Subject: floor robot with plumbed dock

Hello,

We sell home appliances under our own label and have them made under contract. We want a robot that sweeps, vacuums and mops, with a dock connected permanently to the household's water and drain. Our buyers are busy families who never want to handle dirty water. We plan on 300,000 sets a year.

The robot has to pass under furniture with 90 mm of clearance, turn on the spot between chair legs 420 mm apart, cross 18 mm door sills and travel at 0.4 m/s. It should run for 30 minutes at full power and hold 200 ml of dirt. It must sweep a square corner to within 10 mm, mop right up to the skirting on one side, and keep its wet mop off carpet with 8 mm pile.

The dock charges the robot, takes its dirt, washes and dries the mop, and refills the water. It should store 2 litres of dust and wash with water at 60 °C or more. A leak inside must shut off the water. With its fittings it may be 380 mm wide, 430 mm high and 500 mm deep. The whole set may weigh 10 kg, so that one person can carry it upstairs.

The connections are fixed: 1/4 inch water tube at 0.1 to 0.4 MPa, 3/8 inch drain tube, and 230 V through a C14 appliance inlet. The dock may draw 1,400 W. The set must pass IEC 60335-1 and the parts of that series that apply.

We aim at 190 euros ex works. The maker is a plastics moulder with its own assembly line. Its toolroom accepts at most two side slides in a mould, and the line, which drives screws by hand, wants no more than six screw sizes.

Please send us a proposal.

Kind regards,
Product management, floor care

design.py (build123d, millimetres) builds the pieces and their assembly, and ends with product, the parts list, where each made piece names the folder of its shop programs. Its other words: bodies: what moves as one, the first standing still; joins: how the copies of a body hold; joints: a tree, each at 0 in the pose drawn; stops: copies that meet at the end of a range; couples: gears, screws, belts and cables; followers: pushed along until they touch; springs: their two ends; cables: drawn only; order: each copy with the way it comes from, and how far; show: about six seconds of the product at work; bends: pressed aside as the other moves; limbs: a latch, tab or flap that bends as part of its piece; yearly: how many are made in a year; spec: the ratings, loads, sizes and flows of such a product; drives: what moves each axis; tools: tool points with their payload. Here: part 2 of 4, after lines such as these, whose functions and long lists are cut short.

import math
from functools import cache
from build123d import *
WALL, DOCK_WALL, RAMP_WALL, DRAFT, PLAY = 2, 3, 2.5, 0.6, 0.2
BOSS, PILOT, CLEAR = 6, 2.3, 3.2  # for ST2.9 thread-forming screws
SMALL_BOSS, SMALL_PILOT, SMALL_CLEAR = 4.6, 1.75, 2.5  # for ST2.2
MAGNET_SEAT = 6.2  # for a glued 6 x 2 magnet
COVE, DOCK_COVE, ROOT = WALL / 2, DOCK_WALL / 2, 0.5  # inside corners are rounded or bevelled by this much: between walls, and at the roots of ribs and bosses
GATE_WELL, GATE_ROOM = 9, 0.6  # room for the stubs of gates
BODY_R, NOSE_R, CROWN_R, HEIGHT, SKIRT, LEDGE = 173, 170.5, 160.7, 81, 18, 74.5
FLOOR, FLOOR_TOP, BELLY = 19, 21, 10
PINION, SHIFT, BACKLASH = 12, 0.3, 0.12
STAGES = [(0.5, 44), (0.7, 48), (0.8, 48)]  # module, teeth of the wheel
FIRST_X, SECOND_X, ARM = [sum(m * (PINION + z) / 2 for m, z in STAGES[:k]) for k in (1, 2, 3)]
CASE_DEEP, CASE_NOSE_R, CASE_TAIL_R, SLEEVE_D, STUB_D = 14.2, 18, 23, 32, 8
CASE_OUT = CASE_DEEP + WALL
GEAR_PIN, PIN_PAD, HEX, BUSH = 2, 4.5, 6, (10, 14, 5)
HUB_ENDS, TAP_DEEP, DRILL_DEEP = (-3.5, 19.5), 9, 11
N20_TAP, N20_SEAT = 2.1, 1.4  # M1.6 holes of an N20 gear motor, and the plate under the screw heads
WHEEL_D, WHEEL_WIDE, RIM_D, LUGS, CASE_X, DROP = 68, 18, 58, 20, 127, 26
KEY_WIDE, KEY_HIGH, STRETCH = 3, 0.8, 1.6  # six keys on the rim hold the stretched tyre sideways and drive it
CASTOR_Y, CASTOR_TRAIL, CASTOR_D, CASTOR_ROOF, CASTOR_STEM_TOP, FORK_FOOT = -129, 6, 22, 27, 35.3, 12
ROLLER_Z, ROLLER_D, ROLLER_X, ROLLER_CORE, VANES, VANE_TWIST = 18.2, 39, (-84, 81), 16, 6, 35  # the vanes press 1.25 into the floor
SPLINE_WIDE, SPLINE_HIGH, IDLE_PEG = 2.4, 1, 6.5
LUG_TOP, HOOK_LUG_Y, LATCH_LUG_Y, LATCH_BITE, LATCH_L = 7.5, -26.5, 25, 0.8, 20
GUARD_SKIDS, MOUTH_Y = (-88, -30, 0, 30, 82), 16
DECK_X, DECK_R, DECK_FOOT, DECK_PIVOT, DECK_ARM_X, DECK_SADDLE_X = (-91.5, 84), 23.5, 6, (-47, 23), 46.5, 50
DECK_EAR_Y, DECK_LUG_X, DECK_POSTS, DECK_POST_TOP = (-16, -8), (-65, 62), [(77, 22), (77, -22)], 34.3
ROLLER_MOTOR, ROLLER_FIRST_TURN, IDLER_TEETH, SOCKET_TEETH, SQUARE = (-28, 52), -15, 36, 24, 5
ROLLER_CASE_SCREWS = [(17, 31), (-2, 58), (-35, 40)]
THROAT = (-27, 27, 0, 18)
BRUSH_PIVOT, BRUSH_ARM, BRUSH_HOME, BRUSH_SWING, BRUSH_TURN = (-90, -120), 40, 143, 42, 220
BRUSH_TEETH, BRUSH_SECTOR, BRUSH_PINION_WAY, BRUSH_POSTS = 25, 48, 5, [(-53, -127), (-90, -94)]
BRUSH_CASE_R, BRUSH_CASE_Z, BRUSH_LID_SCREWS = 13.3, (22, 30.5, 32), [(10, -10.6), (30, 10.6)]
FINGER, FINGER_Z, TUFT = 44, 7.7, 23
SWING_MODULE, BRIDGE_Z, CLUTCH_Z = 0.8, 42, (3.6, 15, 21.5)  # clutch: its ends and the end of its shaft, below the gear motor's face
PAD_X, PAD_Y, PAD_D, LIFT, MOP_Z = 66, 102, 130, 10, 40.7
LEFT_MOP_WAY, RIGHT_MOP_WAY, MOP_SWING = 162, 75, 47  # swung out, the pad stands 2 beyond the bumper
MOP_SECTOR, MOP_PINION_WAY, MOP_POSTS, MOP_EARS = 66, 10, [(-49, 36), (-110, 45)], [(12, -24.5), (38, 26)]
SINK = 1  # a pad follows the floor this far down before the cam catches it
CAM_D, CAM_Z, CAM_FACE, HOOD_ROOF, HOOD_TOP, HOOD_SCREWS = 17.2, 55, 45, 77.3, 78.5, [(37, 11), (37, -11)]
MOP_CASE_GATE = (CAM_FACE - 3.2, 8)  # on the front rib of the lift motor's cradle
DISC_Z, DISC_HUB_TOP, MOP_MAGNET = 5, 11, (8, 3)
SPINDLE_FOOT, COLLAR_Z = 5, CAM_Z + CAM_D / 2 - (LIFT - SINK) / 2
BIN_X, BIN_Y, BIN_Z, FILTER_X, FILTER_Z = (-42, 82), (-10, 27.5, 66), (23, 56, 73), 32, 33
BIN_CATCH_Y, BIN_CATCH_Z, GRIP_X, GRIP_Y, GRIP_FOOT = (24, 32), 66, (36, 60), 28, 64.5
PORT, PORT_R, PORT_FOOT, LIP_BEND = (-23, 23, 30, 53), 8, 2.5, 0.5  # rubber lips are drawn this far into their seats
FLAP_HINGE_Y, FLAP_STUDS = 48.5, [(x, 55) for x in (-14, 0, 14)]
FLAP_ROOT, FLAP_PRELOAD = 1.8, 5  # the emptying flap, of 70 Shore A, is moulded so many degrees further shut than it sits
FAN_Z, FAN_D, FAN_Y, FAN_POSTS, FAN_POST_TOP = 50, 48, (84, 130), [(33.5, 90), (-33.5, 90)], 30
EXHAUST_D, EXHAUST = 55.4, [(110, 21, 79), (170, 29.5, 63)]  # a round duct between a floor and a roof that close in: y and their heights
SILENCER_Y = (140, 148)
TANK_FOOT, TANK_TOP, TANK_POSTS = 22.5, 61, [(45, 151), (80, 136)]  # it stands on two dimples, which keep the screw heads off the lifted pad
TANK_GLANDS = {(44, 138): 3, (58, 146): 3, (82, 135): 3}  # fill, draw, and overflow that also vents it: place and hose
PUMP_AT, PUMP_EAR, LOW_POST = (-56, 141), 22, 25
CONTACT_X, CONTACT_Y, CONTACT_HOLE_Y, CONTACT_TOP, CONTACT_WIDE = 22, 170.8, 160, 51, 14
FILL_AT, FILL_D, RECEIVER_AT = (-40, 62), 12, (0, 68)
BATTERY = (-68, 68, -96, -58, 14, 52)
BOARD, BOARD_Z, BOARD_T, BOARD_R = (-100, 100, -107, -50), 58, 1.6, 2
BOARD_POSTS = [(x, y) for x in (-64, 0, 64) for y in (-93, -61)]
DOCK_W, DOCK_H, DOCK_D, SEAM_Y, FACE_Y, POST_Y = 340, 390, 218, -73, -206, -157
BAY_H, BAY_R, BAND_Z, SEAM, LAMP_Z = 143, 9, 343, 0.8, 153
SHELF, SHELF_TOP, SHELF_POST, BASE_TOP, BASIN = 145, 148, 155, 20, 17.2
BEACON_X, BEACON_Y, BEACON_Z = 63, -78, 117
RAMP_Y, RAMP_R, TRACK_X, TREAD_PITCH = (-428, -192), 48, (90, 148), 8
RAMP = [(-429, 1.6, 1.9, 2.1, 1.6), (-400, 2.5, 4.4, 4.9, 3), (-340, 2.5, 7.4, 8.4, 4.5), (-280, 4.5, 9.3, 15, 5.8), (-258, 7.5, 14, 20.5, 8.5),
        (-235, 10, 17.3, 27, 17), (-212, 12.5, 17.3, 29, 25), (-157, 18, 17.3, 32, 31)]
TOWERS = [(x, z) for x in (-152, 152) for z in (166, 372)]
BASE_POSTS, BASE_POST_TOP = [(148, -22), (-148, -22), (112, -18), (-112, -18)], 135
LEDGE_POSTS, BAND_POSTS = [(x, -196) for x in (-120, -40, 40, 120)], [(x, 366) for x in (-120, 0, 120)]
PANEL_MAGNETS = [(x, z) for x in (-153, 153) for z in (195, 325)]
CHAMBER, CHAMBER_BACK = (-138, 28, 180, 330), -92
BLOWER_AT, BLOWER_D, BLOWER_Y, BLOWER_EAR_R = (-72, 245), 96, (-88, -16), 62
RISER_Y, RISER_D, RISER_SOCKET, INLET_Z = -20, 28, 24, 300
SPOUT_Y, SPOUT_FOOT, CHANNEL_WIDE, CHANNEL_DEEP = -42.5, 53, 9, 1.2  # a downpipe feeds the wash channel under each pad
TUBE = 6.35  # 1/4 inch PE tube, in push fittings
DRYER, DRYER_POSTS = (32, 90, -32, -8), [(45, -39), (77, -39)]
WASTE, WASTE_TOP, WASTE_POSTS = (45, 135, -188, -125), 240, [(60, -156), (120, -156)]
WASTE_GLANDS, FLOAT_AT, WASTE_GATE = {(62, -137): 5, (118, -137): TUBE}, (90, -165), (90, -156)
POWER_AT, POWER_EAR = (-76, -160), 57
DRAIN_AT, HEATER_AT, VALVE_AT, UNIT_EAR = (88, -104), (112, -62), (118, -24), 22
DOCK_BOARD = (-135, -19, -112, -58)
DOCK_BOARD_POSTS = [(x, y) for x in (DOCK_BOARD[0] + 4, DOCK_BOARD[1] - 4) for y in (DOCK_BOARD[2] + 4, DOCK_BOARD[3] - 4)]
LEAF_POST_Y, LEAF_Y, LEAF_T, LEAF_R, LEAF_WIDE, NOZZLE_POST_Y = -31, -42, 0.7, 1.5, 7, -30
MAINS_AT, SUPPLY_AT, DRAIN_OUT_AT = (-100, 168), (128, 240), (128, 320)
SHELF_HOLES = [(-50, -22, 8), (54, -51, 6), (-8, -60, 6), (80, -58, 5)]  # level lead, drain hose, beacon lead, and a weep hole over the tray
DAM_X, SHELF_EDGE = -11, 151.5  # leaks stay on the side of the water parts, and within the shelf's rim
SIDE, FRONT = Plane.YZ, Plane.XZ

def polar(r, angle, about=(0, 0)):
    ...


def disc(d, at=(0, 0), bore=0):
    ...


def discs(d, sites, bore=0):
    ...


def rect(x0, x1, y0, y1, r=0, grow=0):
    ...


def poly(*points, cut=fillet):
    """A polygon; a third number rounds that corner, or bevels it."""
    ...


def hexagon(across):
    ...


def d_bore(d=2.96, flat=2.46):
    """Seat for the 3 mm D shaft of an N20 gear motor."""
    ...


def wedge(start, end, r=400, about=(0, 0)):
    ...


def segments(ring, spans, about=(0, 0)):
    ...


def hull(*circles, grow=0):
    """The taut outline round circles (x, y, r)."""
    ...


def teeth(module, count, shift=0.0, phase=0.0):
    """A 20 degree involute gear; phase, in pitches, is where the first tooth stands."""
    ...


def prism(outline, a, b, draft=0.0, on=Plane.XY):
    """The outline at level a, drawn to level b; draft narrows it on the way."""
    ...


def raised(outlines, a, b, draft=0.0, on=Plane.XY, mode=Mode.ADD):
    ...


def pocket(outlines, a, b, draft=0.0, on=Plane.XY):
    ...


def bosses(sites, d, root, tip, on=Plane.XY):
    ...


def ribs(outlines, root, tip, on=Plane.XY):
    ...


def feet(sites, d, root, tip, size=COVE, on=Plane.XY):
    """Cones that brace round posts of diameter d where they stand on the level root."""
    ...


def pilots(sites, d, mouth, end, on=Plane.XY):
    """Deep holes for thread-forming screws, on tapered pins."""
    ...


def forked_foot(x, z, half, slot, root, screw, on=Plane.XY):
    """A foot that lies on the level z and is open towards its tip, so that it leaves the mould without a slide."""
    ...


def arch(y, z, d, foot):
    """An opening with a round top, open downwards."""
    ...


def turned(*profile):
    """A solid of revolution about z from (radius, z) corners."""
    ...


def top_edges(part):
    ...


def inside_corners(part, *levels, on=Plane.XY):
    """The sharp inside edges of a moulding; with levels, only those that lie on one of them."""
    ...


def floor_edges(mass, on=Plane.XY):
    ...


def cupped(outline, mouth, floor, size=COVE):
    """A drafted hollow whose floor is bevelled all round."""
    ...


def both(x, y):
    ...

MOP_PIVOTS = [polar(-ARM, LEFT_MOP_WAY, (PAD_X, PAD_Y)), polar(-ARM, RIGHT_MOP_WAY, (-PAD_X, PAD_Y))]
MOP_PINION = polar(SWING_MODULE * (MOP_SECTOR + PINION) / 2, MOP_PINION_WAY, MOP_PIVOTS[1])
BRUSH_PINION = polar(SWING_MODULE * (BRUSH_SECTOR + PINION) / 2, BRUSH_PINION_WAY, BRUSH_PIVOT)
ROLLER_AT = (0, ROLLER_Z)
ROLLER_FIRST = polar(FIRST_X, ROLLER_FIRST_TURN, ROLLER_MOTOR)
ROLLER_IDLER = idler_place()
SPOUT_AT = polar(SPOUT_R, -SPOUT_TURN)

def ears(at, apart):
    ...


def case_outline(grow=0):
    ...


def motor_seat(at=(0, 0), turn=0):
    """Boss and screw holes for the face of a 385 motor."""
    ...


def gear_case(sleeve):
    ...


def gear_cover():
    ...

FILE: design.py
def make_output_gear():
    with BuildPart() as gear:
        raised(teeth(*STAGES[2], -SHIFT, 0.5), 3, 8)
        pocket(disc(31), 3, 5.5, 3)
        for start, end, tip in ((5.5, WALL + PLAY, HUB_ENDS[0]), (5.5, CASE_DEEP - PLAY, HUB_ENDS[1])):
            raised(disc(12.4), start, end, 1)
            raised(disc(BUSH[0] - 0.12), end, tip, DRAFT)
        chamfer(top_edges(gear) + gear.faces().sort_by(Axis.Z)[0].edges(), 0.3)
        for end in HUB_ENDS:
            pocket(hexagon(HEX + PLAY), 8, end, -DRAFT)
    return gear.part


# ---------------------------------------------------------------- wheels and castor
WHEEL_Z = (-2 - WHEEL_WIDE, -2)
AXLE_ENDS = (WHEEL_Z[0] + 5, HUB_ENDS[1])
WHEEL_MID = sum(WHEEL_Z) / 2


def rim_keys(d):
    keys = [Rot(0, 0, a) * rect(d / 2 - 1.5, d / 2 + KEY_HIGH, -3.5, 3.5) for a in range(0, 360, 60)]
    return [prism(key, WHEEL_MID, WHEEL_MID + side * KEY_WIDE / 2, 3) for key in keys for side in (1, -1)]


def make_wheel_hub():
    far, near = WHEEL_Z
    with BuildPart() as hub:
        for end in WHEEL_Z:
            raised(disc(RIM_D + 0.2), WHEEL_MID, end, DRAFT)
        add(rim_keys(RIM_D + 0.2))
        add(cupped(disc(RIM_D - 2 * WALL), near, far + WALL), mode=Mode.SUBTRACT)
        bosses([(0, 0)], 11, far + 1, HUB_ENDS[0])
        ribs([Rot(0, 0, a) * rect(4.5, RIM_D / 2 - 1, -0.6, 0.6) for a in range(0, 360, 60)], far + 1, -8)
        pocket(hexagon(HEX - 0.05), AXLE_ENDS[0] + 3, AXLE_ENDS[0])
        pocket(hexagon(HEX + 0.02), AXLE_ENDS[0] + 3, HUB_ENDS[0], -DRAFT)
        pocket(disc(6.8), far, AXLE_ENDS[0] - WALL, DRAFT)  # a screw holds it on the axle
        pocket(disc(CLEAR), AXLE_ENDS[0] - WALL, AXLE_ENDS[0], -2)
        pocket([Rot(0, 0, a) * rect(-6, 6, -1.1, 1.1) for a in (30, 90, 150)], HUB_ENDS[0], HUB_ENDS[0] - GATE_ROOM)  # clear the gear's gate, whichever way it goes on
    return hub.part


def make_tyre():
    far, near = WHEEL_Z
    with BuildPart() as tyre:
        raised(disc(WHEEL_D, bore=RIM_D + 0.2 - STRETCH), far, near)
        add(rim_keys(RIM_D + 0.2 - STRETCH), mode=Mode.SUBTRACT)
        for row, (a, b) in enumerate(((far, far + 8), (near - 8, near))):
            pocket([Rot(0, 0, (k + row / 2) * 360 / LUGS) * rect(WHEEL_D / 2 - 2, WHEEL_D, -1.8, 1.8) for k in range(LUGS)], a, b)
    return tyre.part


def hex_bar(a, b, tapped_ends):
    with BuildPart() as bar:
        raised(hexagon(HEX), a, b)
        for end in tapped_ends:
            s = 1 if end == a else -1
            pocket(disc(3), end, end + s * TAP_DEEP)  # M3
            add(turned((0, end), (1.25, end), (1.25, end + s * DRILL_DEEP), (0, end + s * (DRILL_DEEP + 0.75))), mode=Mode.SUBTRACT)
    return bar.part


def make_wheel_axle():
    return hex_bar(*AXLE_ENDS, AXLE_ENDS)


def fork_notches():
    return [prism(arch(-CASTOR_TRAIL, CASTOR_D / 2, 2.92, 7), s * 7.2, s * 11.1, 0, SIDE) for s in (1, -1)]


@cache
def fork_body():
    with BuildPart() as fork:
        raised(disc(42), FORK_FOOT, CASTOR_ROOF - 1, 1)  # its skirt ends inside the belly
        fillet(top_edges(fork), 2)
        pocket(disc(39), FORK_FOOT, CASTOR_ROOF - 3, 1)
        for s in (1, -1):  # below the skirt, the cheeks are bevelled to lie within the wheel
            cheek = prism(rect(s * 8, s * 10, -17.5, 17.5) + rect(s * 9, s * 12.3, -CASTOR_TRAIL - 2.8, 2.8 - CASTOR_TRAIL), 8, CASTOR_ROOF - 2, -DRAFT)
            bevel = [(-CASTOR_TRAIL - 8, FORK_FOOT), (-CASTOR_TRAIL - 4, 8), (4 - CASTOR_TRAIL, 8), (8 - CASTOR_TRAIL, FORK_FOOT)]
            add(cheek & prism(poly((-20, FORK_FOOT), *bevel, (20, FORK_FOOT), (20, CASTOR_ROOF), (-20, CASTOR_ROOF)), 0, s * 20, 0, SIDE))
        fillet(inside_corners(fork, CASTOR_ROOF - 3), COVE)
        raised(disc(12), CASTOR_ROOF - 1, CASTOR_ROOF)
        raised(disc(STUB_D), CASTOR_ROOF, CASTOR_STEM_TOP)
        chamfer(top_edges(fork), 0.4)
        pocket(disc(PILOT), 8, CASTOR_STEM_TOP)
    return fork.part


def make_castor_fork():
    with BuildPart() as fork:
        add(fork_body())
        add(fork_notches(), mode=Mode.SUBTRACT)
    return fork.part


def make_castor_wheel():
    r = CASTOR_D / 2
    half = [(1.6, 7.6), (3.6, 7.6), (3.8, 1.2), (r - 2.6, 1.2), (r - 2.4, 7), (r - 0.8, 7)]
    with BuildPart() as wheel:
        add(turned(*half, (r + 0.15, 0, 18), *[(x, -z) for x, z in half[::-1]]))
    return wheel.part


# ---------------------------------------------------------------- roller deck
def tunnel(inset):
    r, (x0, x1) = DECK_R - inset, DECK_X
    section = disc(2 * r, ROLLER_AT) + poly((-r - 0.25, DECK_FOOT), (r + 0.25, DECK_FOOT), (r - 0.01, ROLLER_Z + 0.6), (0.01 - r, ROLLER_Z + 0.6))
    section = section & rect(-50, 50, DECK_FOOT, 60)
    return prism(section, x0 - 1, x1 + 1, 0, SIDE) & prism(rect(x0 + inset, x1 - inset, -40, 40), DECK_FOOT, 50, DRAFT)


def deck_notches():
    return [prism(arch(*ROLLER_AT, 12.2, DECK_FOOT - 1), x + a, x + b, 0, SIDE) for x, a, b in ((DECK_X[0], -1, 3), (DECK_X[1], -3, 1))]


DECK_ARM_FOOT = [(-22, DECK_FOOT), (-26, DECK_FOOT), (-33, 15), (DECK_PIVOT[0] - 4, DECK_PIVOT[1] - 4)]


def deck_arm(side, profile):
    plan = prism(rect(side * (DECK_ARM_X - 1), side * (DECK_ARM_X + 2.15), -60, 0), DECK_FOOT, 40, DRAFT)
    return prism(poly(*profile), 0, side * 60, 0, SIDE) & plan


def throat():
    return prism(rect(*THROAT, 4, -WALL), 47, 25, -DRAFT)


@cache
def deck_body():
    y, z = DECK_PIVOT
    with BuildPart() as deck:
        add(tunnel(0))
        raised(rect(*THROAT, 4), 47, 30, -DRAFT)
        bosses(DECK_POSTS, SMALL_BOSS, DECK_FOOT, DECK_POST_TOP)
        for s in (1, -1):
            add(deck_arm(s, DECK_ARM_FOOT + [(y - 3.2, z + 4), (-16, 34)]))
            raised(disc(5, DECK_PIVOT), s * DECK_ARM_X, s * (DECK_SADDLE_X + 3), on=SIDE)
        raised([rect(x - 5, x + 5, math.copysign(23, y), y) for x in DECK_LUG_X for y in (HOOK_LUG_Y, LATCH_LUG_Y)], DECK_FOOT, LUG_TOP)  # for the guard's hooks and latches
        raised(rect(DECK_X[0] - 9, DECK_X[0] + 1, *DECK_EAR_Y), BELLY + WALL, BELLY + 2 * WALL)  # ends the float both ways
        raised(rect(DECK_X[0] - 0.7, DECK_X[0] + 1, *DECK_EAR_Y), BELLY + WALL, DECK_FOOT, DRAFT)
        add(tunnel(WALL), mode=Mode.SUBTRACT)
        add(throat(), mode=Mode.SUBTRACT)
        ribs([rect(x - 0.55, x + 0.55, 20.3, 21.8) for x in range(-70, 71, 10)], ROLLER_Z + 8, 12)  # comb against tangles
        pocket(discs(SMALL_PILOT, DECK_POSTS), DECK_POST_TOP, DECK_POST_TOP - 5.5)
    return deck.part


def make_roller_deck():
    with BuildPart() as deck:
        add(deck_body())
        add(deck_notches(), mode=Mode.SUBTRACT)
    return deck.part


def guard_shut_offs():
    """The room under the guard's skids, hooks and barbs."""
    foot = DECK_FOOT - WALL
    slope = prism(poly((-24, foot), (-33, 12), (-36, 12), (-37, foot)), -100, 100, 0, SIDE)
    under = [o for x in DECK_LUG_X for o in (rect(x - 5.6, x + 5.6, HOOK_LUG_Y - 0.6, -24.4), rect(x - 3, x + 3, LATCH_LUG_Y - LATCH_BITE, LATCH_LUG_Y + 1))]
    return (slope + [prism(o, foot, LUG_TOP) for o in under]).solids()


def make_roller_guard():
    """It hangs on two hooks in front; two long latches behind are pulled back by their tabs to let it go."""
    foot, top, blade = DECK_FOOT - WALL, LUG_TOP + 1.9, (LATCH_LUG_Y + PLAY, LATCH_LUG_Y + PLAY + WALL)
    skid = poly((-23, foot), (-24, foot), (-33, 12), (-33, 13), (-24.4, top), (-24.4, DECK_FOOT), (-23, DECK_FOOT))
    with BuildPart() as guard:
        raised(rect(*DECK_X, -23.8, 23.8, 1) + rect(DECK_X[0] - 1.9, 0, -4.5, 4.5), foot, DECK_FOOT, DRAFT)
        for x in [*GUARD_SKIDS, *[lug + side * 6.2 for lug in DECK_LUG_X for side in (1, -1)]]:  # a sill lifts the deck by these
            add(prism(skid, x - 2, x + 2, 0, SIDE) & prism(rect(x - 1, x + 1, -40, 0), foot, 14, DRAFT))
        for x in DECK_LUG_X:
            s = math.copysign(1, x)
            raised(rect(x - 5.6, x + 5.6, HOOK_LUG_Y - 0.6, -24.4), LUG_TOP, top, DRAFT)
            root, tip = x + s * (LATCH_L + 1), x - s * 15
            raised(rect(root, root - s * 3.5, 23, blade[1]), foot, DECK_FOOT)
            raised(rect(root, x - s * 4, *blade), foot, top, DRAFT)
            raised(rect(x - s * 3, x - s * 5, blade[0] + 0.5, 32) + rect(x - s * 3, tip, 31, 33), foot, LUG_TOP, DRAFT)  # tab
            bite = LATCH_LUG_Y - LATCH_BITE
            raised(poly((blade[0] + 0.5, LUG_TOP), (blade[0] + 0.5, top), (blade[0], top), (bite, LUG_TOP + 0.5), (bite, LUG_TOP)), x - 3, x + 3, on=SIDE)
        pocket(rect(ROLLER_X[0] - 0.5, ROLLER_X[1] + 0.5, -MOUTH_Y, MOUTH_Y, 1), foot, DECK_FOOT)
        ribs(rect(DECK_X[0] - 1, ROLLER_X[0] - 1, -0.8, 0.8), foot + 1, ROLLER_Z - 6)  # holds the roller's bearing up, along all its length
        ribs(rect(DECK_X[0] - 1.7, DECK_X[0] - 0.65, -4, 4), foot + 1, ROLLER_Z - 2)  # and in, below its gate
    return guard.part


LIP_SECTION = [(MOUTH_Y + 0.3, DECK_FOOT - WALL), (23.5, DECK_FOOT - WALL), (23.5, 3.2), (18.4, 3.2), (21.4, 0.2), (20.4, 0.2), (MOUTH_Y + 0.3, 3.4)]


def make_floor_lip():
    """Shuts the suction mouth behind, and catches the grit that the vanes flick."""
    return flat(poly(*LIP_SECTION), ROLLER_X[1] - ROLLER_X[0])


def roller_case_outline(grow=0):
    rings = [(*ROLLER_MOTOR, 14), (*ROLLER_FIRST, 14.5), (*ROLLER_IDLER, 16), (*ROLLER_AT, 12.5), (22, 33.6, 5.4)]
    return hull(*rings, *[(*at, 4) for at in ROLLER_CASE_SCREWS], grow=grow)


def make_roller_gear_case():
    with BuildPart() as case:
        raised(roller_case_outline(), CASE_DEEP, 0, DRAFT)
        pocket(roller_case_outline(-1.8), CASE_DEEP, WALL, DRAFT)
        bosses(ROLLER_CASE_SCREWS, SMALL_BOSS + 1.2, 1, CASE_DEEP)
        pilots(ROLLER_CASE_SCREWS, SMALL_PILOT, CASE_DEEP, WALL)
        raised(disc(BUSH[1] + 4, ROLLER_AT), WALL, BUSH[2])
        pocket(disc(BUSH[1] - 0.05, ROLLER_AT), 0, BUSH[2])
        pocket(motor_seat(ROLLER_MOTOR, ROLLER_FIRST_TURN) + discs(GEAR_PIN - 0.02, [ROLLER_FIRST, ROLLER_IDLER]), 0, WALL)
        for x, y in DECK_POSTS:
            forked_foot(y, DECK_POST_TOP, 3.4, SMALL_CLEAR, 0, x - DECK_X[1])
    return case.part


def make_roller_gear_cover():
    with BuildPart() as cover:
        raised(roller_case_outline(), CASE_DEEP, CASE_OUT)
        raised(disc(7.6, ROLLER_AT, 4), CASE_DEEP, CASE_DEEP - 3)
        pocket(discs(SMALL_CLEAR, ROLLER_CASE_SCREWS) + discs(GEAR_PIN + 0.05, [ROLLER_FIRST, ROLLER_IDLER]), CASE_DEEP, CASE_OUT)
        raised(discs(PIN_PAD, [ROLLER_FIRST, ROLLER_IDLER]), CASE_OUT, CASE_OUT + 1)  # shut the pins in
    return cover.part


def make_roller_idler():
    with BuildPart() as gear:
        raised(teeth(STAGES[1][0], IDLER_TEETH, -SHIFT), 8.6, 12.6)
        pocket(disc(19), 12.6, 10.6, 3)
        for end in (WALL + PLAY, CASE_DEEP - GATE_ROOM):
            raised(disc(5.5), 10.6, end, DRAFT)
        pocket(disc(GEAR_PIN + PLAY), 0, CASE_DEEP)
    return gear.part


def square(side):
    return rect(-side / 2, side / 2, -side / 2, side / 2)


def make_roller_socket_gear():
    with BuildPart() as gear:
        raised(teeth(STAGES[1][0], SOCKET_TEETH, SHIFT), 8.6, 12.6)
        raised(disc(12), BUSH[2] + PLAY, CASE_DEEP - GATE_ROOM)
        raised(disc(BUSH[0] - PLAY), -WALL, BUSH[2] + 1)
        pocket(square(SQUARE + 0.1), 8, -WALL, -DRAFT)
        pocket(disc(7.6 + PLAY), CASE_DEEP, 8)
    return gear.part


ROLLER_L = ROLLER_X[1] - ROLLER_X[0] - 2 * WALL  # between the flanges of its caps


def core_outline():
    """A tube with a spline under each vane."""
    splines = [Rot(0, 0, k * 360 / VANES) * rect(0, ROLLER_CORE / 2 + SPLINE_HIGH, -SPLINE_WIDE / 2, SPLINE_WIDE / 2) for k in range(VANES)]
    return (disc(ROLLER_CORE) + splines).face()


def make_roller_core():
    with BuildPart() as core:
        raised(core_outline() - disc(ROLLER_CORE - 2 * WALL), 0, ROLLER_L)
    return core.part


def vanes(twist, turn):
    root = ROLLER_CORE / 2 + SPLINE_HIGH + 1.6
    blades = [Rot(0, 0, k * 360 / VANES) * rect(root - 1, ROLLER_D / 2 - 0.05, -0.7, 0.7) for k in range(VANES)]
    with BuildPart() as sleeve:
        raised(disc(2 * root), 0, ROLLER_L / 2)
        add([Solid.extrude_linear_with_rotation(blade, (0, 0, 0), (0, 0, ROLLER_L / 2), twist) for blade in blades])
        pocket(Rot(0, 0, turn) * scale(core_outline(), 0.975, about=(0, 0, 0), mode=Mode.PRIVATE), 0, ROLLER_L / 2)  # stretched over the core
    return sleeve.part


def make_left_roller_vanes():
    return vanes(VANE_TWIST, VANE_TWIST)


def make_right_roller_vanes():
    return vanes(-VANE_TWIST, 0)


def roller_cap(peg, length, fit, draft):
    with BuildPart() as cap:
        raised(disc(26), 0, WALL)
        raised(disc(ROLLER_CORE - 2 * WALL + fit, bore=8.5), 0, -8, draft)
        raised(peg, WALL, WALL + length, draft)
        chamfer(top_edges(cap) + cap.faces().sort_by(Axis.Z)[0].outer_wire().edges(), 0.4)
        pocket(disc(WALL), 0, length, DRAFT)
    return cap.part


def make_roller_drive_cap():
    return roller_cap(square(SQUARE), 5.5, -0.04, DRAFT)  # solvent-cemented in the core


def make_roller_idle_cap():
    return roller_cap(disc(6), IDLE_PEG, 0.1, 0)  # carries no torque, and its bearing shuts it in


def make_roller_bearing():
    """A cup, gated in the middle of its end."""
    with BuildPart() as bush:
        raised(disc(12), WALL + PLAY, WALL + 8)
        chamfer(top_edges(bush), 0.4)
        pocket(disc(6 + PLAY), WALL, WALL + IDLE_PEG + PLAY)
    return bush.part


def make_suction_bellows():
    with BuildPart() as bellows:
        raised(rect(*THROAT, 4, 1.2), 43.5, 47)
        raised(rect(*THROAT, 4, 1.2), 47, BIN_Z[1] + LIP_BEND, -20)
        pocket(rect(*THROAT, 4, -0.05), 43.5, 47)
        pocket(rect(*THROAT, 4, 0.3), 47, BIN_Z[1] + LIP_BEND, -20)  # a thin lip that folds outwards as the deck rises
    return bellows.part


# ---------------------------------------------------------------- side brush
def sector(count, start, end, phase):
    """Part of a gear with a tooth at the angle phase; it ends in the gaps nearest to start and end."""
    gaps = [phase + (math.floor((a - phase) * count / 360) + 0.5) * 360 / count for a in (start, end)]
    return (teeth(SWING_MODULE, count, -SHIFT, phase * count / 360) & wedge(*gaps, 60)).face()


def brush_case_outline(grow=0):
    return hull((0, 0, BRUSH_CASE_R), (BRUSH_ARM, 0, BRUSH_CASE_R), grow=grow)


def make_brush_arm():
    foot, rim, _ = BRUSH_CASE_Z
    mesh = BRUSH_PINION_WAY - BRUSH_HOME
    with BuildPart() as arm:
        for end in (foot, rim):
            raised(brush_case_outline(), foot + 3.5, end, DRAFT)
        raised(sector(BRUSH_SECTOR, mesh - BRUSH_SWING - 15, mesh + 12, mesh), foot, foot + 3.5)
        pocket(brush_case_outline(-1.6), rim, foot + 1.6, DRAFT)
        bosses(BRUSH_LID_SCREWS, SMALL_BOSS, foot + 1, rim)
        pocket(discs(SMALL_PILOT, BRUSH_LID_SCREWS), rim, foot + 1.6)
        raised([disc(STUB_D), disc(12, (BRUSH_ARM, 0))], foot, FLOOR)
        raised(disc(4, (BRUSH_ARM / 2, 0)), foot + 1, rim)
        pocket([disc(4), disc(STUB_D + PLAY, (BRUSH_ARM, 0))], FLOOR, foot + WALL)
    return arm.part


def n20_seat(at=(0, 0)):
    """Boss and M1.6 holes for the face of an N20 gear motor."""
    return [disc(4.2, at)] + discs(1.8, ears(at, 4.5))


def make_brush_arm_lid():
    _, rim, top = BRUSH_CASE_Z
    with BuildPart() as lid:
        raised(brush_case_outline(), rim, top)
        raised(disc(20.2, bore=16.4), top, BRIDGE_Z + 3, DRAFT)
        pocket(n20_seat() + discs(SMALL_CLEAR, BRUSH_LID_SCREWS) + [disc(5 + PLAY, (BRUSH_ARM, 0))], rim, top)
        pocket(discs(3.8, ears((0, 0), 4.5)), rim, top - N20_SEAT)
    return lid.part


def brush_gear(hub_top):
    low = BRUSH_CASE_Z[0] + 1.6 + PLAY
    with BuildPart() as gear:
        raised(teeth(SWING_MODULE, BRUSH_TEETH), low + 0.6, low + 4.6)
        pocket(disc(14.5), low + 4.6, low + 2.4, 3)
        raised(disc(9.5), low, low + 1)
        raised(disc(7), low, hub_top)
    return gear.part

def make_brush_drive_gear():
    with BuildPart() as gear:
        add(brush_gear(28.8))
        pocket(Rot(0, 0, 180) * d_bore(), 20, 32)
    return gear.part


def make_brush_idler():
    with BuildPart() as gear:
        add(brush_gear(BRUSH_CASE_Z[1] - GATE_ROOM))
        pocket(disc(4 + PLAY), 20, 32)
    return gear.part


def make_brush_shaft_gear():
    with BuildPart() as gear:
        add(brush_gear(BRUSH_CASE_Z[1] - PLAY))
        raised(disc(5), 28, BRUSH_CASE_Z[2])
        raised(disc(STUB_D + 0.1), 24, 15, DRAFT)
        raised(square(SQUARE), 15, 10)
        pocket(disc(SMALL_PILOT), 10, 17)
        pocket(disc(2.6), BRUSH_CASE_Z[2], 17, DRAFT)
    return gear.part


def tuft_holes():
    return [Rot(0, 0, a) * prism(disc(2.1, (0, FINGER_Z)), FINGER - 6, FINGER + 1, 0, SIDE) for a in (0, 90)]


@cache
def brush_body():
    low, high = FINGER_Z - 1.9, FINGER_Z + 1.9
    with BuildPart() as brush:
        add(turned((0, low), (10, low), (9.8, high + 1, 2), (5.5, 15), (0, 15)))
        for a in (0, 90):
            raised(Rot(0, 0, a) * poly((6, -4), (FINGER, -2.4), (FINGER, 2.4), (6, 4)), low, high, 8)
        pocket(disc(12), low, 8.2, 20)
        pocket(disc(SMALL_CLEAR), low, 10)
        pocket(Rot(0, 0, BRUSH_HOME - BRUSH_TURN) * square(SQUARE + 0.1), 10, 15)
    return brush.part


def make_side_brush():
    with BuildPart() as brush:
        add(brush_body())
        add(tuft_holes(), mode=Mode.SUBTRACT)
    return brush.part


def make_bristle_tuft():
    with BuildPart() as tuft:
        raised(disc(2, (0, FINGER_Z)), FINGER - 6, FINGER + 1, on=SIDE)
        with BuildSketch(SIDE.offset(FINGER + 1)):
            with Locations((0, FINGER_Z)):
                Circle(1)
        with BuildSketch(SIDE.offset(FINGER + TUFT)):
            with Locations((0, 1.8)):
                Circle(1.8)
        loft()
    return tuft.part


def make_swing_pinion():
    """z runs down from the gear motor's face."""
    floor = BRIDGE_Z + WALL - FLOOR_TOP
    with BuildPart() as pinion:
        raised(disc(6.2), floor - 6, CLUTCH_Z[1] + PLAY)
        raised(teeth(SWING_MODULE, PINION, SHIFT), floor - 6, floor - PLAY)
        raised(disc(4), floor - 1, floor + WALL)
        pocket(d_bore(), CLUTCH_Z[1], CLUTCH_Z[2])
    return pinion.part


def bridge(pivot, ring, pinion, posts):
    with BuildPart() as plate:
        outline = disc(ring + 6, pivot) + [hull((*pivot, 8), (*pinion, 7.5)), hull((*pinion, 4), (*posts[0], 4)), hull((*pivot, 7), (*posts[1], 4))]
        raised(outline, BRIDGE_Z, BRIDGE_Z + WALL)
        raised(disc(ring + 4, pivot), BRIDGE_Z + WALL, BRIDGE_Z + 3.5)
        pocket([disc(ring + PLAY, pivot)] + n20_seat(pinion) + discs(CLEAR, posts), BRIDGE_Z, BRIDGE_Z + 4)
        pocket(discs(3.8, ears(pinion, 4.5)), BRIDGE_Z, BRIDGE_Z + WALL - N20_SEAT)
    return plate.part


def make_brush_bridge():
    return bridge(BRUSH_PIVOT, 20, BRUSH_PINION, BRUSH_POSTS)


def make_mop_bridge():
    return bridge(MOP_PIVOTS[1], SLEEVE_D, MOP_PINION, MOP_POSTS)


# ---------------------------------------------------------------- mops
def deep(z):
    """A height above the floor, as z of a mop's gear case, which hangs upside down."""
    return MOP_Z - z


def make_mop_case():
    with BuildPart() as case:
        add(gear_case(6.5))
        ribs([rect(x - 1.6, x, -10, 10) for x in (CAM_FACE - 9, CAM_FACE - 2.4)], 0, deep(CAM_Z + 5))
        ribs(rect(CAM_FACE - 2.8, CAM_FACE + 1.4, -2, 2), 1, deep(CAM_Z - 2.5))
        ribs(rect(CAM_FACE - 3, CAM_FACE + 5, CAM_D / 2 + PLAY, CAM_D / 2 + 2.2), 1, deep(CAM_Z - 3.5))  # the cam finds its zero against this
        bosses(HOOD_SCREWS, SMALL_BOSS, 1, deep(CAM_Z + 5))
        pilots(HOOD_SCREWS, SMALL_PILOT, deep(CAM_Z + 5), deep(CAM_Z - 10))
        pocket(rect(CAM_FACE - 9, CAM_FACE, -6, 6), deep(CAM_Z - 5), deep(CAM_Z + 6), -DRAFT)  # cradle for the gearbox of an N20
        half = [(4, deep(CAM_Z - 5)), (6.1, deep(CAM_Z - 2.4)), (6.2, deep(CAM_Z + 6))]
        pocket(poly(*half, *[(-y, z) for y, z in half[::-1]]), CAM_FACE - 12, CAM_FACE - 8, on=SIDE)
    return case.part


def make_fixed_mop_cover():
    with BuildPart() as cover:
        add(gear_cover())
        raised([hull((x, y, 3.5), (x, 0.75 * y, 5)) - case_outline(-1) for x, y in MOP_EARS], CASE_DEEP, CASE_OUT)
        pocket(discs(SMALL_CLEAR, MOP_EARS), CASE_DEEP, CASE_OUT)
    return cover.part


def make_swing_mop_cover():
    mesh = RIGHT_MOP_WAY - MOP_PINION_WAY
    with BuildPart() as cover:
        add(gear_cover())
        raised(sector(MOP_SECTOR, mesh - 9.5, mesh + MOP_SWING + 9.5, mesh) - disc(30), CASE_DEEP, CASE_OUT + 1.5)
        x, y = SPOUT_AT
        raised(hull((x, y, 3.2), (x, 0.75 * y, 4)) - case_outline(-1), CASE_DEEP, CASE_OUT)
        raised(disc(5.6, SPOUT_AT), CASE_OUT, CASE_OUT + 3, 2)  # grips the end of the water hose, over the disc's slots
        pocket(disc(2.7, SPOUT_AT), CASE_DEEP, CASE_OUT + 3)
    return cover.part


def make_lift_hood():
    seat = deep(CAM_Z + 5)
    with BuildPart() as hood:
        plan = lambda grow: poly((CAM_FACE + 1 - grow, -14 - grow, 2 + grow), (ARM + 13.5 + grow, -14 - grow, 12 + grow), (ARM + 13.5 + grow, 14 + grow, 12 + grow), (CAM_FACE + 1 - grow, 14 + grow, 2 + grow))
        raised(plan(1.6), seat, deep(HOOD_TOP), DRAFT)
        raised(rect(CAM_FACE - 15, CAM_FACE + 3, -14.5, 14.5, 3), seat, seat - WALL)
        pocket(plan(0), seat, deep(HOOD_ROOF), DRAFT)
        raised(disc(12.8, (ARM, 0), 10.8), deep(HOOD_ROOF), deep(HOOD_ROOF - 2))  # spring seat
        pocket(discs(SMALL_CLEAR, HOOD_SCREWS), seat, seat - WALL)
        pocket(disc(3.6, MOP_CASE_GATE), seat, seat - GATE_ROOM, 30)  # clears the case's gate
    return hood.part


def make_lift_cam():
    with BuildPart() as cam:
        raised(disc(CAM_D, (0, -(LIFT + SINK) / 2)), 1.8, 4.8)
        raised(disc(5.8), 1.8, 9)
        pocket(d_bore(), 0, 10)
    return cam.part


def make_mop_spindle():
    return hex_bar(SPINDLE_FOOT, COLLAR_Z + 2.5, [COLLAR_Z + 2.5])


def make_lift_collar():
    with BuildPart() as collar:
        raised(disc(24), COLLAR_Z, COLLAR_Z + WALL)
        raised(disc(8.5), COLLAR_Z + WALL, COLLAR_Z + 4)
        pocket(hexagon(HEX + 0.1), COLLAR_Z, COLLAR_Z + 2.5)
        pocket(disc(3.3), COLLAR_Z, COLLAR_Z + 4)
    return collar.part


def make_mop_disc():
    top, (magnet_d, magnet_t) = DISC_Z + WALL, MOP_MAGNET
    with BuildPart() as plate:
        raised(disc(PAD_D - 6), DISC_Z, top)
        raised(disc(12), top, DISC_HUB_TOP, 3)
        raised(disc(12.4), DISC_Z, SPINDLE_FOOT - magnet_t, 3)
        pocket(hexagon(HEX + 0.1), SPINDLE_FOOT, DISC_HUB_TOP)
        pocket(disc(magnet_d + 0.2), SPINDLE_FOOT - magnet_t, SPINDLE_FOOT)
        pocket(segments(disc(88, bore=70), [(a + 6, a + 54) for a in range(0, 360, 60)]), DISC_Z, top)  # water drips through
    return plate.part


def make_mop_cloth():
    with BuildPart() as cloth:
        raised(disc(PAD_D, bore=26), 0, 4)
    return cloth.part


# ---------------------------------------------------------------- air and water of the robot
def bin_mass(inset):
    front, step, back = BIN_Y
    foot, shelf, rim = BIN_Z
    return [prism(rect(*BIN_X, y, back, 4, -inset), rim, z + inset, DRAFT) for y, z in ((front, shelf), (step, foot))]


def filter_window():
    return prism(rect(-FILTER_X, FILTER_X, BIN_Y[2] - 4, BIN_Y[2] + 1), FILTER_Z, BIN_Z[2])


@cache
def bin_body():
    with BuildPart() as box:
        add([mass.chamfer(1.2, None, floor_edges(mass)) for mass in bin_mass(0)])  # leads in past the gasket and the ledges
        raised(rect(BIN_X[0] - 0.7, BIN_X[1] + 0.7, *BIN_CATCH_Y), BIN_Z[2], BIN_CATCH_Z, DRAFT)  # the lid's hooks catch under it
        fillet(inside_corners(box, BIN_Z[1]), COVE)
        add([mass.fillet(COVE, floor_edges(mass)) for mass in bin_mass(1.6)], mode=Mode.SUBTRACT)
        pocket(rect(*THROAT, 4, -2.5), BIN_Z[1], BIN_Z[1] + WALL)
        pocket([rect(*PORT, PORT_R, -4)] + discs(2.4, FLAP_STUDS), BIN_Z[0], BIN_Z[0] + WALL)
        rails = rect(-FILTER_X - 4.1, FILTER_X + 4.1, BIN_Y[2] - 11.1, BIN_Y[2] - 1.3) - rect(-FILTER_X - 2.5, FILTER_X + 2.5, BIN_Y[2] - 9.5, 80) - rect(-FILTER_X, FILTER_X, 0, 80)
        ribs(rails, BIN_Z[0] + 1, BIN_Z[2] - 3)  # the filter slides down these
    return box.part


def make_bin():
    with BuildPart() as box:
        add(bin_body())
        add(filter_window(), mode=Mode.SUBTRACT)
    return box.part


def make_bin_lid():
    plan = lambda grow: rect(*BIN_X, BIN_Y[0], BIN_Y[2], 4, grow)
    with BuildPart() as lid:
        raised(plan(0), BIN_Z[2], BIN_Z[2] + 1.6)
        raised(plan(-1.6) - plan(-2.8) - rect(-FILTER_X - 2.5, FILTER_X + 2.5, 50, 70), BIN_Z[2], BIN_Z[2] - 2.5)
        wells = rect(*GRIP_X, GRIP_Y - 15, GRIP_Y + 15, 5)
        raised(rect(*GRIP_X, GRIP_Y - 15, GRIP_Y + 15, 5, 1.6), BIN_Z[2], GRIP_FOOT - 1.6, 1)
        pocket(wells, BIN_Z[2] + 1.6, GRIP_FOOT, 1)  # finger and thumb go down beside the grip
        ribs(rect(GRIP_X[0] - 1, GRIP_X[1] + 1, GRIP_Y - 0.7, GRIP_Y + 0.7), GRIP_FOOT - 0.5, HEIGHT - WALL - 0.1)  # grip; the top lid holds the bin down by it
        for x, s in zip(BIN_X, (-1, 1)):
            raised(rect(x - s, x + s * 2, BIN_CATCH_Y[0] - 3, BIN_CATCH_Y[1] + 3), BIN_Z[2], BIN_Z[2] + 1.6)
            pocket(rect(x - s * 0.8, x + s * 0.9, *BIN_CATCH_Y), BIN_Z[2], BIN_Z[2] + 1.6)
            barb = BIN_CATCH_Z - 0.1
            hook = [(0.9, BIN_Z[2]), (2, BIN_Z[2]), (1.85, barb - 2.4), (0.9, barb - 2.4), (0.1, barb - 0.5), (0.1, barb), (0.82, barb)]
            raised(poly(*[(x + s * out, z) for out, z in hook]), -BIN_CATCH_Y[0], -BIN_CATCH_Y[1], on=FRONT)
    return lid.part


def flat(outline, thick):
    with BuildPart() as sheet:
        raised(outline, 0, thick)
    return sheet.part


def make_inlet_flap():
    return flat(rect(THROAT[0], THROAT[1], THROAT[2] - 4, THROAT[3], 2), 0.5)


def make_emptying_flap():
    """A stiff panel on a springy root, buttoned to the bin's floor: the root presses it shut under the dirt, and the dock's blower draws it open."""
    top, hinge = BIN_Z[0], FLAP_HINGE_Y
    face = lambda y, below=0: (y, top - below + (hinge - y) * math.tan(math.radians(FLAP_PRELOAD)))
    side = poly(face(PORT[2]), (hinge, top), (58, top), (58, top - FLAP_ROOT), (hinge - 2, top - FLAP_ROOT), face(hinge - 3.2, 3), face(PORT[2], 3))
    with BuildPart() as flap:
        raised(side, *PORT[:2], on=SIDE)
        raised(rect(*PORT, PORT_R, -2.4) + rect(-17, 17, hinge - 4, 57.5), top - 3, top + WALL, mode=Mode.INTERSECT)
        add([Pos(*at, top) * turned((0, 0), (1.2, 0), (1.2, 1.6), (1.7, 1.6), (0.8, 3.6), (0, 3.6)) for at in FLAP_STUDS])
    return flap.part


def make_port_sleeve():
    x0, x1, y0, _ = PORT
    with BuildPart() as sleeve:
        raised(rect(*PORT, PORT_R, 0.05), PORT_FOOT - LIP_BEND, FLOOR_TOP)
        raised(rect(x0, x1, y0, 58, 2, 2), FLOOR_TOP, BIN_Z[0])
        pocket(rect(*PORT, PORT_R, -2), BELLY, BIN_Z[0])
        pocket(rect(-18, 18, FLAP_HINGE_Y - 4, 58), FLOOR_TOP, BIN_Z[0])  # room for the flap's root
        pocket(rect(*PORT, PORT_R, -0.95), PORT_FOOT - LIP_BEND, BELLY)  # a lip that seals on the dock's port and folds on a sill
    return sleeve.part


def mouth(grow=0):
    return rect(-FILTER_X, FILTER_X, FILTER_Z, BIN_Z[2] - 1, 3, grow)


def make_fan_gasket():
    return flat(mouth(1.8) - mouth(-2), 3)


def make_fan_duct():
    front, plate, at = -BIN_Y[2] - 2, 4 - FAN_Y[0], (0, FAN_Z)
    outline = lambda grow: rect(-38, 38, FAN_Z - 28.5, FAN_Z + 28.5, 10, grow)
    with BuildPart() as duct:
        raised(outline(WALL), plate, plate - WALL, on=FRONT)
        ribs(mouth(1) - mouth(-1.2), plate - 1, front, FRONT)
        raised(disc(FAN_D + 8, at, FAN_D + 4), plate - WALL, plate - 30, DRAFT, FRONT)
        for x, y in FAN_POSTS:
            forked_foot(x, FAN_POST_TOP, 4, CLEAR, plate - 1, -y, FRONT)
        fillet(inside_corners(duct, plate, on=FRONT), COVE)
        chamfer(inside_corners(duct, plate - WALL, on=FRONT), COVE)
        raised(outline(0), front, plate - 30, on=FRONT, mode=Mode.INTERSECT)
        grille = [slot for d in (12, 21.4, 30.8) for slot in segments(disc(d, at, d - 7), [(a + 150 / d, a + 90 - 150 / d) for a in range(0, 360, 90)], at)]
        pocket(grille, plate + COVE, plate - WALL, on=FRONT)  # slots of 3.5 keep fingers from the impeller while the bin is out
    return duct.part


def make_fan_boot():
    r = FAN_D / 2
    with BuildPart() as boot:
        add(turned((16, -2), (r + 0.9, -2), (r + 2.1, -0.8), (r + 2.3, 24), (r - 0.3, 24), (r - 0.3, 0), (16, 0)))
    return boot.part


def exhaust_mass(inset):
    (front, floor, roof), (back, low, high) = EXHAUST
    side = poly((front, floor + inset), (back, low + inset), (back, high - inset), (front, roof - inset))
    return prism(disc(EXHAUST_D - 2 * inset, (0, FAN_Z)), -front, -back, DRAFT, FRONT) & prism(side, -40, 40, 0, SIDE)


def make_exhaust_duct():
    """Takes the fan's air through the silencer to the grille in the tail."""
    front, back, at = EXHAUST[0][0], EXHAUST[1][0], (0, FAN_Z)
    with BuildPart() as duct:
        add(exhaust_mass(0))
        raised(disc(2 * (BODY_R - WALL - 1.2)), 0, HEIGHT, mode=Mode.INTERSECT)
        for bore, end in ((EXHAUST_D - 1, front + 2.5), (EXHAUST_D + 0.3, front - 2.5)):  # two ears centre it on the fan's barrel
            raised(segments(disc(EXHAUST_D + 3.2, at, bore), [(-30, 30), (150, 210)], at), -front, -end, 1, FRONT)
        add(exhaust_mass(1.5), mode=Mode.SUBTRACT)
        pocket(Pos(*at) * Rot(0, 0, 135) * rect(20, 40, -2.2, 2.2), -front, -front - 6, DRAFT, FRONT)  # the fan's lead
        pocket([rect(x - 1.2, x + 1.2, FAN_Z, HEIGHT) for x in (CONTACT_X, -CONTACT_X)], -165, -back, -DRAFT, FRONT)  # for the ribs behind the contacts
    return duct.part


def make_silencer():
    front, back = SILENCER_Y
    face = (exhaust_mass(1.2) & prism(rect(-40, 40, 0, back), 0, HEIGHT)).faces().sort_by(Axis.Y)[-1]
    return flat(FRONT.offset(-back).to_local_coords(face), back - front)


def tank_outline(grow=0):
    return hull((35, 133, 5), (92, 133, 4), (70, 147, 5), (35, 159, 5), grow=grow)


def vessel(outline, foot, rim, posts, wall):
    with BuildPart() as tank:
        raised(outline(0), rim, foot, DRAFT)
        pocket(outline(-wall), rim, foot + wall, DRAFT)
        bosses(posts, BOSS, foot + 1, foot + 10.5)
        pocket(discs(PILOT, posts), foot, foot + 8.8)
    return tank.part


def vessel_lid(outline, rim, glands, high, wall):
    """Each gland squeezes its soft hose by a tenth."""
    with BuildPart() as lid:
        raised(outline(0), rim, rim + wall, 1)
        raised(outline(-wall - 0.1) - outline(-wall - 1.3), rim, rim - 2, 1)
        raised([disc(hose + 2.6, at) for at, hose in glands.items()], rim + wall, rim + wall + high, 2)
        pocket([disc(0.9 * hose, at) for at, hose in glands.items()], rim + wall + high, rim, DRAFT)
    return lid.part


def make_water_tank():
    return vessel(tank_outline, TANK_FOOT, TANK_TOP, TANK_POSTS, 1.5)


def make_tank_lid():
    return vessel_lid(tank_outline, TANK_TOP, TANK_GLANDS, 4, 1.5)


def make_battery_pad():
    return flat(rect(*BATTERY[:4], 2, -2), 3)  # squeezed to 2


def strip(points, thick, radius, wide):
    """A bent strip along the (y, z) middle line, centred on x."""
    with BuildPart() as part:
        with BuildSketch(SIDE):
            with BuildLine():
                FilletPolyline(*points, radius=radius + thick / 2)
            trace(line_width=thick)
        extrude(amount=wide / 2, both=True)
    return part.part


CONTACT_T, CONTACT_R = 0.5, 1
CONTACT_LINE = [(CONTACT_HOLE_Y - 5, LOW_POST + CONTACT_T / 2), (CONTACT_Y - CONTACT_T / 2, LOW_POST + CONTACT_T / 2), (CONTACT_Y - CONTACT_T / 2, CONTACT_TOP)]


def make_charging_contact():
    with BuildPart() as contact:
        add(strip(CONTACT_LINE, CONTACT_T, CONTACT_R, CONTACT_WIDE))
        pocket(disc(SMALL_CLEAR, (0, CONTACT_HOLE_Y)), LOW_POST - 1, LOW_POST + 1)
    return contact.part


def board(outline, posts):
    with BuildPart() as pcb:
        raised(rect(*outline, BOARD_R), 0, BOARD_T)
        pocket(discs(SMALL_CLEAR, posts), 0, BOARD_T)
    return pcb.part


def make_main_board():
    return board(BOARD, BOARD_POSTS)


def make_dock_board():
    return board(DOCK_BOARD, DOCK_BOARD_POSTS)


# ---------------------------------------------------------------- dock: skin
def dock_outline(inset):
    return rect(inset - DOCK_W / 2, DOCK_W / 2 - inset, -50, DOCK_H - inset, 3 - inset / 2)


def bay_ceiling(y):
    return BAY_H - (y - FACE_Y) * math.tan(math.radians(DRAFT))


def housing_bay():
    return prism(poly((-300, -60), (POST_Y, -60), (POST_Y, bay_ceiling(POST_Y), BAY_R), (-300, bay_ceiling(-300))), -DOCK_W, DOCK_W, 0, SIDE)


def blower_ears():
    return [polar(BLOWER_EAR_R, a, BLOWER_AT) for a in (90, 210, 330)]


@cache
def housing_body():
    face, inner, back = -FACE_Y, -FACE_Y - DOCK_WALL, -CHAMBER_BACK
    with BuildPart() as housing:
        raised(dock_outline(0), -SEAM_Y, face, DRAFT, FRONT)
        pocket(dock_outline(DOCK_WALL), -SEAM_Y, inner, DRAFT, FRONT)
        pocket(rect(-200, 200, -250, 0), -60, 0)
        # Bag chamber with the blower's grille, towers for the rear cover, ledge for the inner frame
        raised(rect(*CHAMBER, 12), face, back, DRAFT, FRONT)
        raised(discs(18, TOWERS), face, -SEAM_Y + 10, DRAFT, FRONT)
        pocket(rect(*CHAMBER, 12, -DOCK_WALL), face, back + DOCK_WALL, DRAFT, FRONT)
        feet(TOWERS, 18, inner, back, DOCK_COVE, FRONT)
        chamfer(inside_corners(housing, back + DOCK_WALL, on=FRONT), DOCK_COVE)
        fillet(inside_corners(housing, inner, on=FRONT), DOCK_COVE)
        pocket(discs(14, TOWERS), face, -SEAM_Y + 12, DRAFT, FRONT)
        chamfer(inside_corners(housing), COVE)
        bosses(TOWERS, BOSS + 1, -SEAM_Y + 11, -SEAM_Y, FRONT)
        bosses(blower_ears(), BOSS, back + 1, back - 10, FRONT)
        raised(rect(-140, 140, BAY_H - 1, SHELF), inner, -LEDGE_POSTS[0][1] - 5, DRAFT, FRONT)
        spokes = [Pos(*BLOWER_AT) * Rot(0, 0, a) * rect(11, 58, -0.65, 0.65) for a in range(0, 360, 45)]
        ribs(spokes, back + DOCK_WALL - 1, back + 8.5, FRONT)  # keep the bag off the grille
        feet(TOWERS, BOSS + 1, -SEAM_Y + 10, -SEAM_Y, on=FRONT)
        feet(blower_ears(), BOSS, back, back - 10, on=FRONT)
        chamfer(inside_corners(housing), ROOT)
        bosses(PANEL_MAGNETS, 9.5, inner + 1, inner - 1.5, FRONT)
        pocket([rect(x - CLEAR / 2, x + CLEAR / 2, BAY_H - 2, SHELF + 1) for x, _ in LEDGE_POSTS], CLEAR / 2 - LEDGE_POSTS[0][1], inner - 20, -DRAFT, FRONT)
        pocket(discs(PILOT, TOWERS), -SEAM_Y, -SEAM_Y + 12, on=FRONT)
        pocket(discs(PILOT, blower_ears()), back - 10, back, on=FRONT)
        grille = [slot for d in (23, 34, 45, 56) for slot in segments(disc(d, BLOWER_AT, d - 7.4), [(a + 7, a + 38) for a in range(0, 360, 45)], BLOWER_AT)]  # slots of 3.7: no finger gets in
        pocket(grille + [disc(RISER_D + 0.15, (0, INLET_Z))], back, back + DOCK_WALL + ROOT, on=FRONT)
        pocket(discs(CLEAR, BAND_POSTS) + [disc(5.2, (0, LAMP_Z))], inner, face, on=FRONT)
        pocket(discs(MAGNET_SEAT, PANEL_MAGNETS), face, face - 2, on=FRONT)
    return housing.part


def make_dock_housing():
    with BuildPart() as housing:
        add(housing_body())
        add(housing_bay(), mode=Mode.SUBTRACT)
    return housing.part


def make_rear_cover():
    with BuildPart() as cover:
        raised(dock_outline(0), -SEAM_Y - SEAM, 0, DRAFT, FRONT)
        pocket(dock_outline(DOCK_WALL), -SEAM_Y - SEAM, DOCK_WALL, DRAFT, FRONT)
        pocket(rect(-200, 200, -250, 10), -60, 0)
        # Screw towers, exhaust slots and the openings for mains and water
        raised(discs(14, TOWERS), 0, -SEAM_Y, DRAFT, FRONT)
        feet(TOWERS, 14, DOCK_WALL, -SEAM_Y, DOCK_COVE, FRONT)
        fillet(inside_corners(cover, DOCK_WALL, on=FRONT), DOCK_COVE)
        pocket(discs(10, TOWERS), 0, -SEAM_Y - WALL, DRAFT, FRONT)
        chamfer(inside_corners(cover), COVE)
        pocket(discs(CLEAR, TOWERS), 0, -SEAM_Y, on=FRONT)
        x, z = BLOWER_AT
        slots = [rect(x + k * 8 - 1.5, x + k * 8 + 1.5, z - 35, z + 35) for k in range(-5, 6)]
        mains = rect(MAINS_AT[0] - 13.75, MAINS_AT[0] + 13.75, MAINS_AT[1] - 10, MAINS_AT[1] + 10)  # IEC 60320 C14
        valve_lead, valve_posts = (SUPPLY_AT[0] - 12, SUPPLY_AT[1]), ears(SUPPLY_AT, UNIT_EAR)
        pocket(slots + [mains, disc(12, SUPPLY_AT), disc(16, DRAIN_OUT_AT), disc(4.5, valve_lead)], 0, DOCK_WALL, on=FRONT)
        bosses(valve_posts, BOSS, DOCK_WALL - 1, 10.5, FRONT)
        feet(valve_posts, BOSS, DOCK_WALL, 10.5, on=FRONT)
        pocket(discs(PILOT, valve_posts), 0, 9, on=FRONT)
        ribs(rect(17, 160, 153, 154.6), DOCK_WALL - 1, 7, FRONT)  # drips from the hose joints fall from this lip onto the shelf
    return cover.part


FRONT_SHRINK = (SEAM_Y - FACE_Y) * math.tan(math.radians(DRAFT))


def facing(low, high):
    """A shallow tray that caps the dock's front."""
    half, back = DOCK_W / 2 - FRONT_SHRINK, -FACE_Y + 0.3
    with BuildPart() as tray:
        raised(rect(-half, half, low, high), back, DOCK_D, DRAFT, FRONT)
        fillet(tray.faces().sort_by(Axis.Y)[0].edges().filter_by(Axis.Z), 5)
        inner = prism(rect(-half, half, low, high, grow=-WALL), back, DOCK_D - DOCK_WALL, DRAFT, FRONT)
        add(inner.fillet(3, inner.faces().sort_by(Axis.Y)[0].edges().filter_by(Axis.Z)), mode=Mode.SUBTRACT)
    return tray.part


def make_top_band():
    with BuildPart() as band:
        add(facing(BAND_Z + SEAM / 2, DOCK_H - FRONT_SHRINK))
        bosses(BAND_POSTS, BOSS, DOCK_D - 1, -FACE_Y, FRONT)
        pocket(discs(PILOT, BAND_POSTS), -FACE_Y, DOCK_D - DOCK_WALL, on=FRONT)
    return band.part


def make_front_panel():
    inner = DOCK_D - DOCK_WALL
    with BuildPart() as panel:
        add(facing(BAY_H, BAND_Z - SEAM / 2))
        ribs(rect(*CHAMBER, 12, 1.2) - rect(*CHAMBER, 12, -0.2), inner + 1, -FACE_Y + 2, FRONT)  # shuts the bag chamber
        x0, x1, z0, z1 = CHAMBER
        grid = [rect(x - 0.65, x + 0.65, z0, z1) for x in range(x0 + 33, x1 - 30, 33)] + [rect(x0, x1, z - 0.65, z + 0.65) for z in range(z0 + 30, z1, 30)]
        ribs(grid, inner + 1, -FACE_Y + 3.4, FRONT)  # against the blower's suction
        peg, (x, z) = [at for at in TOWERS if at[1] < BAND_Z]
        pegs = [disc(13.6, peg, 11.2), rect(x - 0.65, x + 0.65, z - 6.6, z + 6.6)]
        ribs(pegs, inner + 1, -FACE_Y - 4, FRONT)  # a peg and a blade in the housing carry its weight
        pocket(rect(-30, 30, BAY_H - 1, BAY_H + WALL + 1), -FACE_Y, inner - 2, DRAFT, FRONT)  # finger notch
        bosses(PANEL_MAGNETS, 8.6, inner + 1, -FACE_Y, FRONT)
        pocket(discs(MAGNET_SEAT, PANEL_MAGNETS), -FACE_Y, -FACE_Y + 2, on=FRONT)
        pocket(discs(5, PANEL_MAGNETS), -FACE_Y + 2, inner, on=FRONT)
        pocket(disc(3, (0, LAMP_Z)), inner, DOCK_D, on=FRONT)
    return panel.part


def make_lamp_lens():
    with BuildPart() as lens:
        raised(disc(2.85), 0, DOCK_WALL)
        raised(disc(6), 0, -1.2)
    return lens.part


def make_chamber_gasket():
    return flat(rect(*CHAMBER, 12, 4) - rect(*CHAMBER, 12, -DOCK_WALL), 3)


def bay_outline(grow):
    x, corner, back, r = 163.8 + grow, 136 + grow * 0.8, -38 + grow, 70 + grow
    return poly((-x - 2.3, POST_Y - 10), (x + 2.3, POST_Y - 10), (corner, back, r), (-corner, back, r))


def frame_vents():
    return [prism(rect(s * 36, s * 86, BASE_TOP - 1, 44), 42, 33, 0, FRONT) for s in (1, -1)]


def shelf_openings(grow=0):
    """The last one is the weep hole."""
    slots = [disc(RISER_D + 0.6 + 2 * grow, (0, RISER_Y)), rect(*DRYER, 3, 0.3 + grow), rect(FILL_AT[0] - 4.7, FILL_AT[0] + 4.7, -62, -39.8, 0, grow)]  # close slots set nozzle and contacts straight
    slots += [rect(x - LEAF_WIDE / 2 - 0.3, x + LEAF_WIDE / 2 + 0.3, -53, -39.8, 0, grow) for x in (CONTACT_X, -CONTACT_X)]
    return slots + [disc(d + 2 * grow, (x, y)) for x, y, d in SHELF_HOLES]


def shelf_posts():
    large = DRYER_POSTS + ears(POWER_AT, POWER_EAR) + [p for at in (DRAIN_AT, HEATER_AT, VALVE_AT) for p in ears(at, UNIT_EAR)]
    small = DOCK_BOARD_POSTS + both(CONTACT_X, LEAF_POST_Y) + [(FILL_AT[0], NOZZLE_POST_Y)]
    return large, small


@cache
def frame_body():
    large, small = shelf_posts()
    with BuildPart() as frame:
        raised(rect(-165.2, 165.2, FACE_Y + DOCK_WALL + GATE_ROOM, -DOCK_WALL - 0.4, 2), SHELF, SHELF_TOP)
        pocket(disc(GATE_WELL, WASTE_GATE), SHELF_TOP, SHELF_TOP - GATE_ROOM, 30)  # clears the waste chamber's gate
        wall = (bay_outline(1.4) - bay_outline(0)) & rect(-200, 200, POST_Y + 2.4, 0)
        raised(wall, BASE_TOP + 0.3, SHELF, -0.52)
        brow = (disc(350, (22, -248), 346.8) & rect(BEACON_X + 0.3, 200, -150, 0)) & bay_outline(0.7)
        ribs([brow, mirror(brow, Plane.YZ, mode=Mode.PRIVATE)], SHELF, BEACON_Z)
        # Posts and openings for what stands on it
        bosses(large + LEDGE_POSTS, BOSS, SHELF + 1, SHELF_POST)
        bosses(small, SMALL_BOSS, SHELF + 1, SHELF_POST)
        bosses(BASE_POSTS, BOSS + 1, SHELF + 1, BASE_POST_TOP)
        ribs(rect(DAM_X - 0.8, DAM_X + 0.8, FACE_Y + 5, -66), SHELF + 1, SHELF_POST)
        rim = lambda grow: rect(-165, 165, -199.5, -3.6, 4, grow)  # it passes behind the status lamp
        collars = [outer - inner for outer, inner in zip(shelf_openings(1.5)[:-1], shelf_openings(0.1))]
        ribs([rim(0) - rim(-1.4)] + collars, SHELF + 1, SHELF_EDGE)
        bosses(both(PAD_X, SPOUT_Y), TUBE + 3.4, SHELF + 1, SPOUT_FOOT)
        pocket(discs(TUBE + 0.15, both(PAD_X, SPOUT_Y)), SPOUT_FOOT, SHELF_TOP, -DRAFT)
        pocket(disc(RISER_D + 4.2, (0, RISER_Y)), SHELF, SHELF + 1.8, 45)  # leads the riser in
        pocket(discs(PILOT, large) + discs(SMALL_PILOT, small), SHELF_POST, SHELF + 1.5)
        pocket(discs(PILOT, LEDGE_POSTS), SHELF, SHELF_POST)
        pocket(discs(PILOT, BASE_POSTS), BASE_POST_TOP, SHELF + 1)
        pocket(shelf_openings() + discs(CLEAR, WASTE_POSTS), SHELF, SHELF_TOP)
    return frame.part


def make_inner_frame():
    with BuildPart() as frame:
        add(frame_body())
        add(frame_vents(), mode=Mode.SUBTRACT)
    return frame.part


def make_beacon_window():
    front, plan = -BEACON_Y, lambda grow: rect(-BEACON_X, BEACON_X, BEACON_Z, SHELF, 1.8, grow)
    with BuildPart() as window:
        raised(plan(0), front - 7, front, DRAFT, FRONT)
        pocket(plan(-1.6), front - 7, front - 2.4, DRAFT, FRONT)
        pocket(rect(-34, 34, BEACON_Z + 3, SHELF - 3, 1), front, front - 1, on=FRONT)
    return window.part


@cache
def ramp_mass(inset):
    sections = []
    for y, valley, track, rim, edge in RAMP:
        half = [(TRACK_X[0] - 7 + inset / 3, valley), (TRACK_X[0] + inset / 3, track), (TRACK_X[1] + inset / 2, track), (153.5 + inset / 2, rim), (159 - inset / 2, rim), (DOCK_W / 2 + 1, edge - inset / 3)]
        corners = [(x, y, z - inset) for x, z in half] + [(DOCK_W / 2 + 1, y, -10)]
        sections.append(Wire.make_polygon(corners + [(-x, y, z) for x, y, z in corners[::-1]]))
    half, r = DOCK_W / 2 - 0.7 - inset, RAMP_R - inset
    plan = poly((-half, RAMP_Y[0] + inset, r), (half, RAMP_Y[0] + inset, r), (half, POST_Y - 0.2 - inset), (-half, POST_Y - 0.2 - inset))
    return Solid.make_loft(sections, ruled=True) & prism(plan, 0, 40, DRAFT)


def ramp_height(y, column):
    a, b = next((a, b) for a, b in zip(RAMP, RAMP[1:]) if y <= b[0])
    return a[column] + (b[column] - a[column]) * (y - a[0]) / (b[0] - a[0])
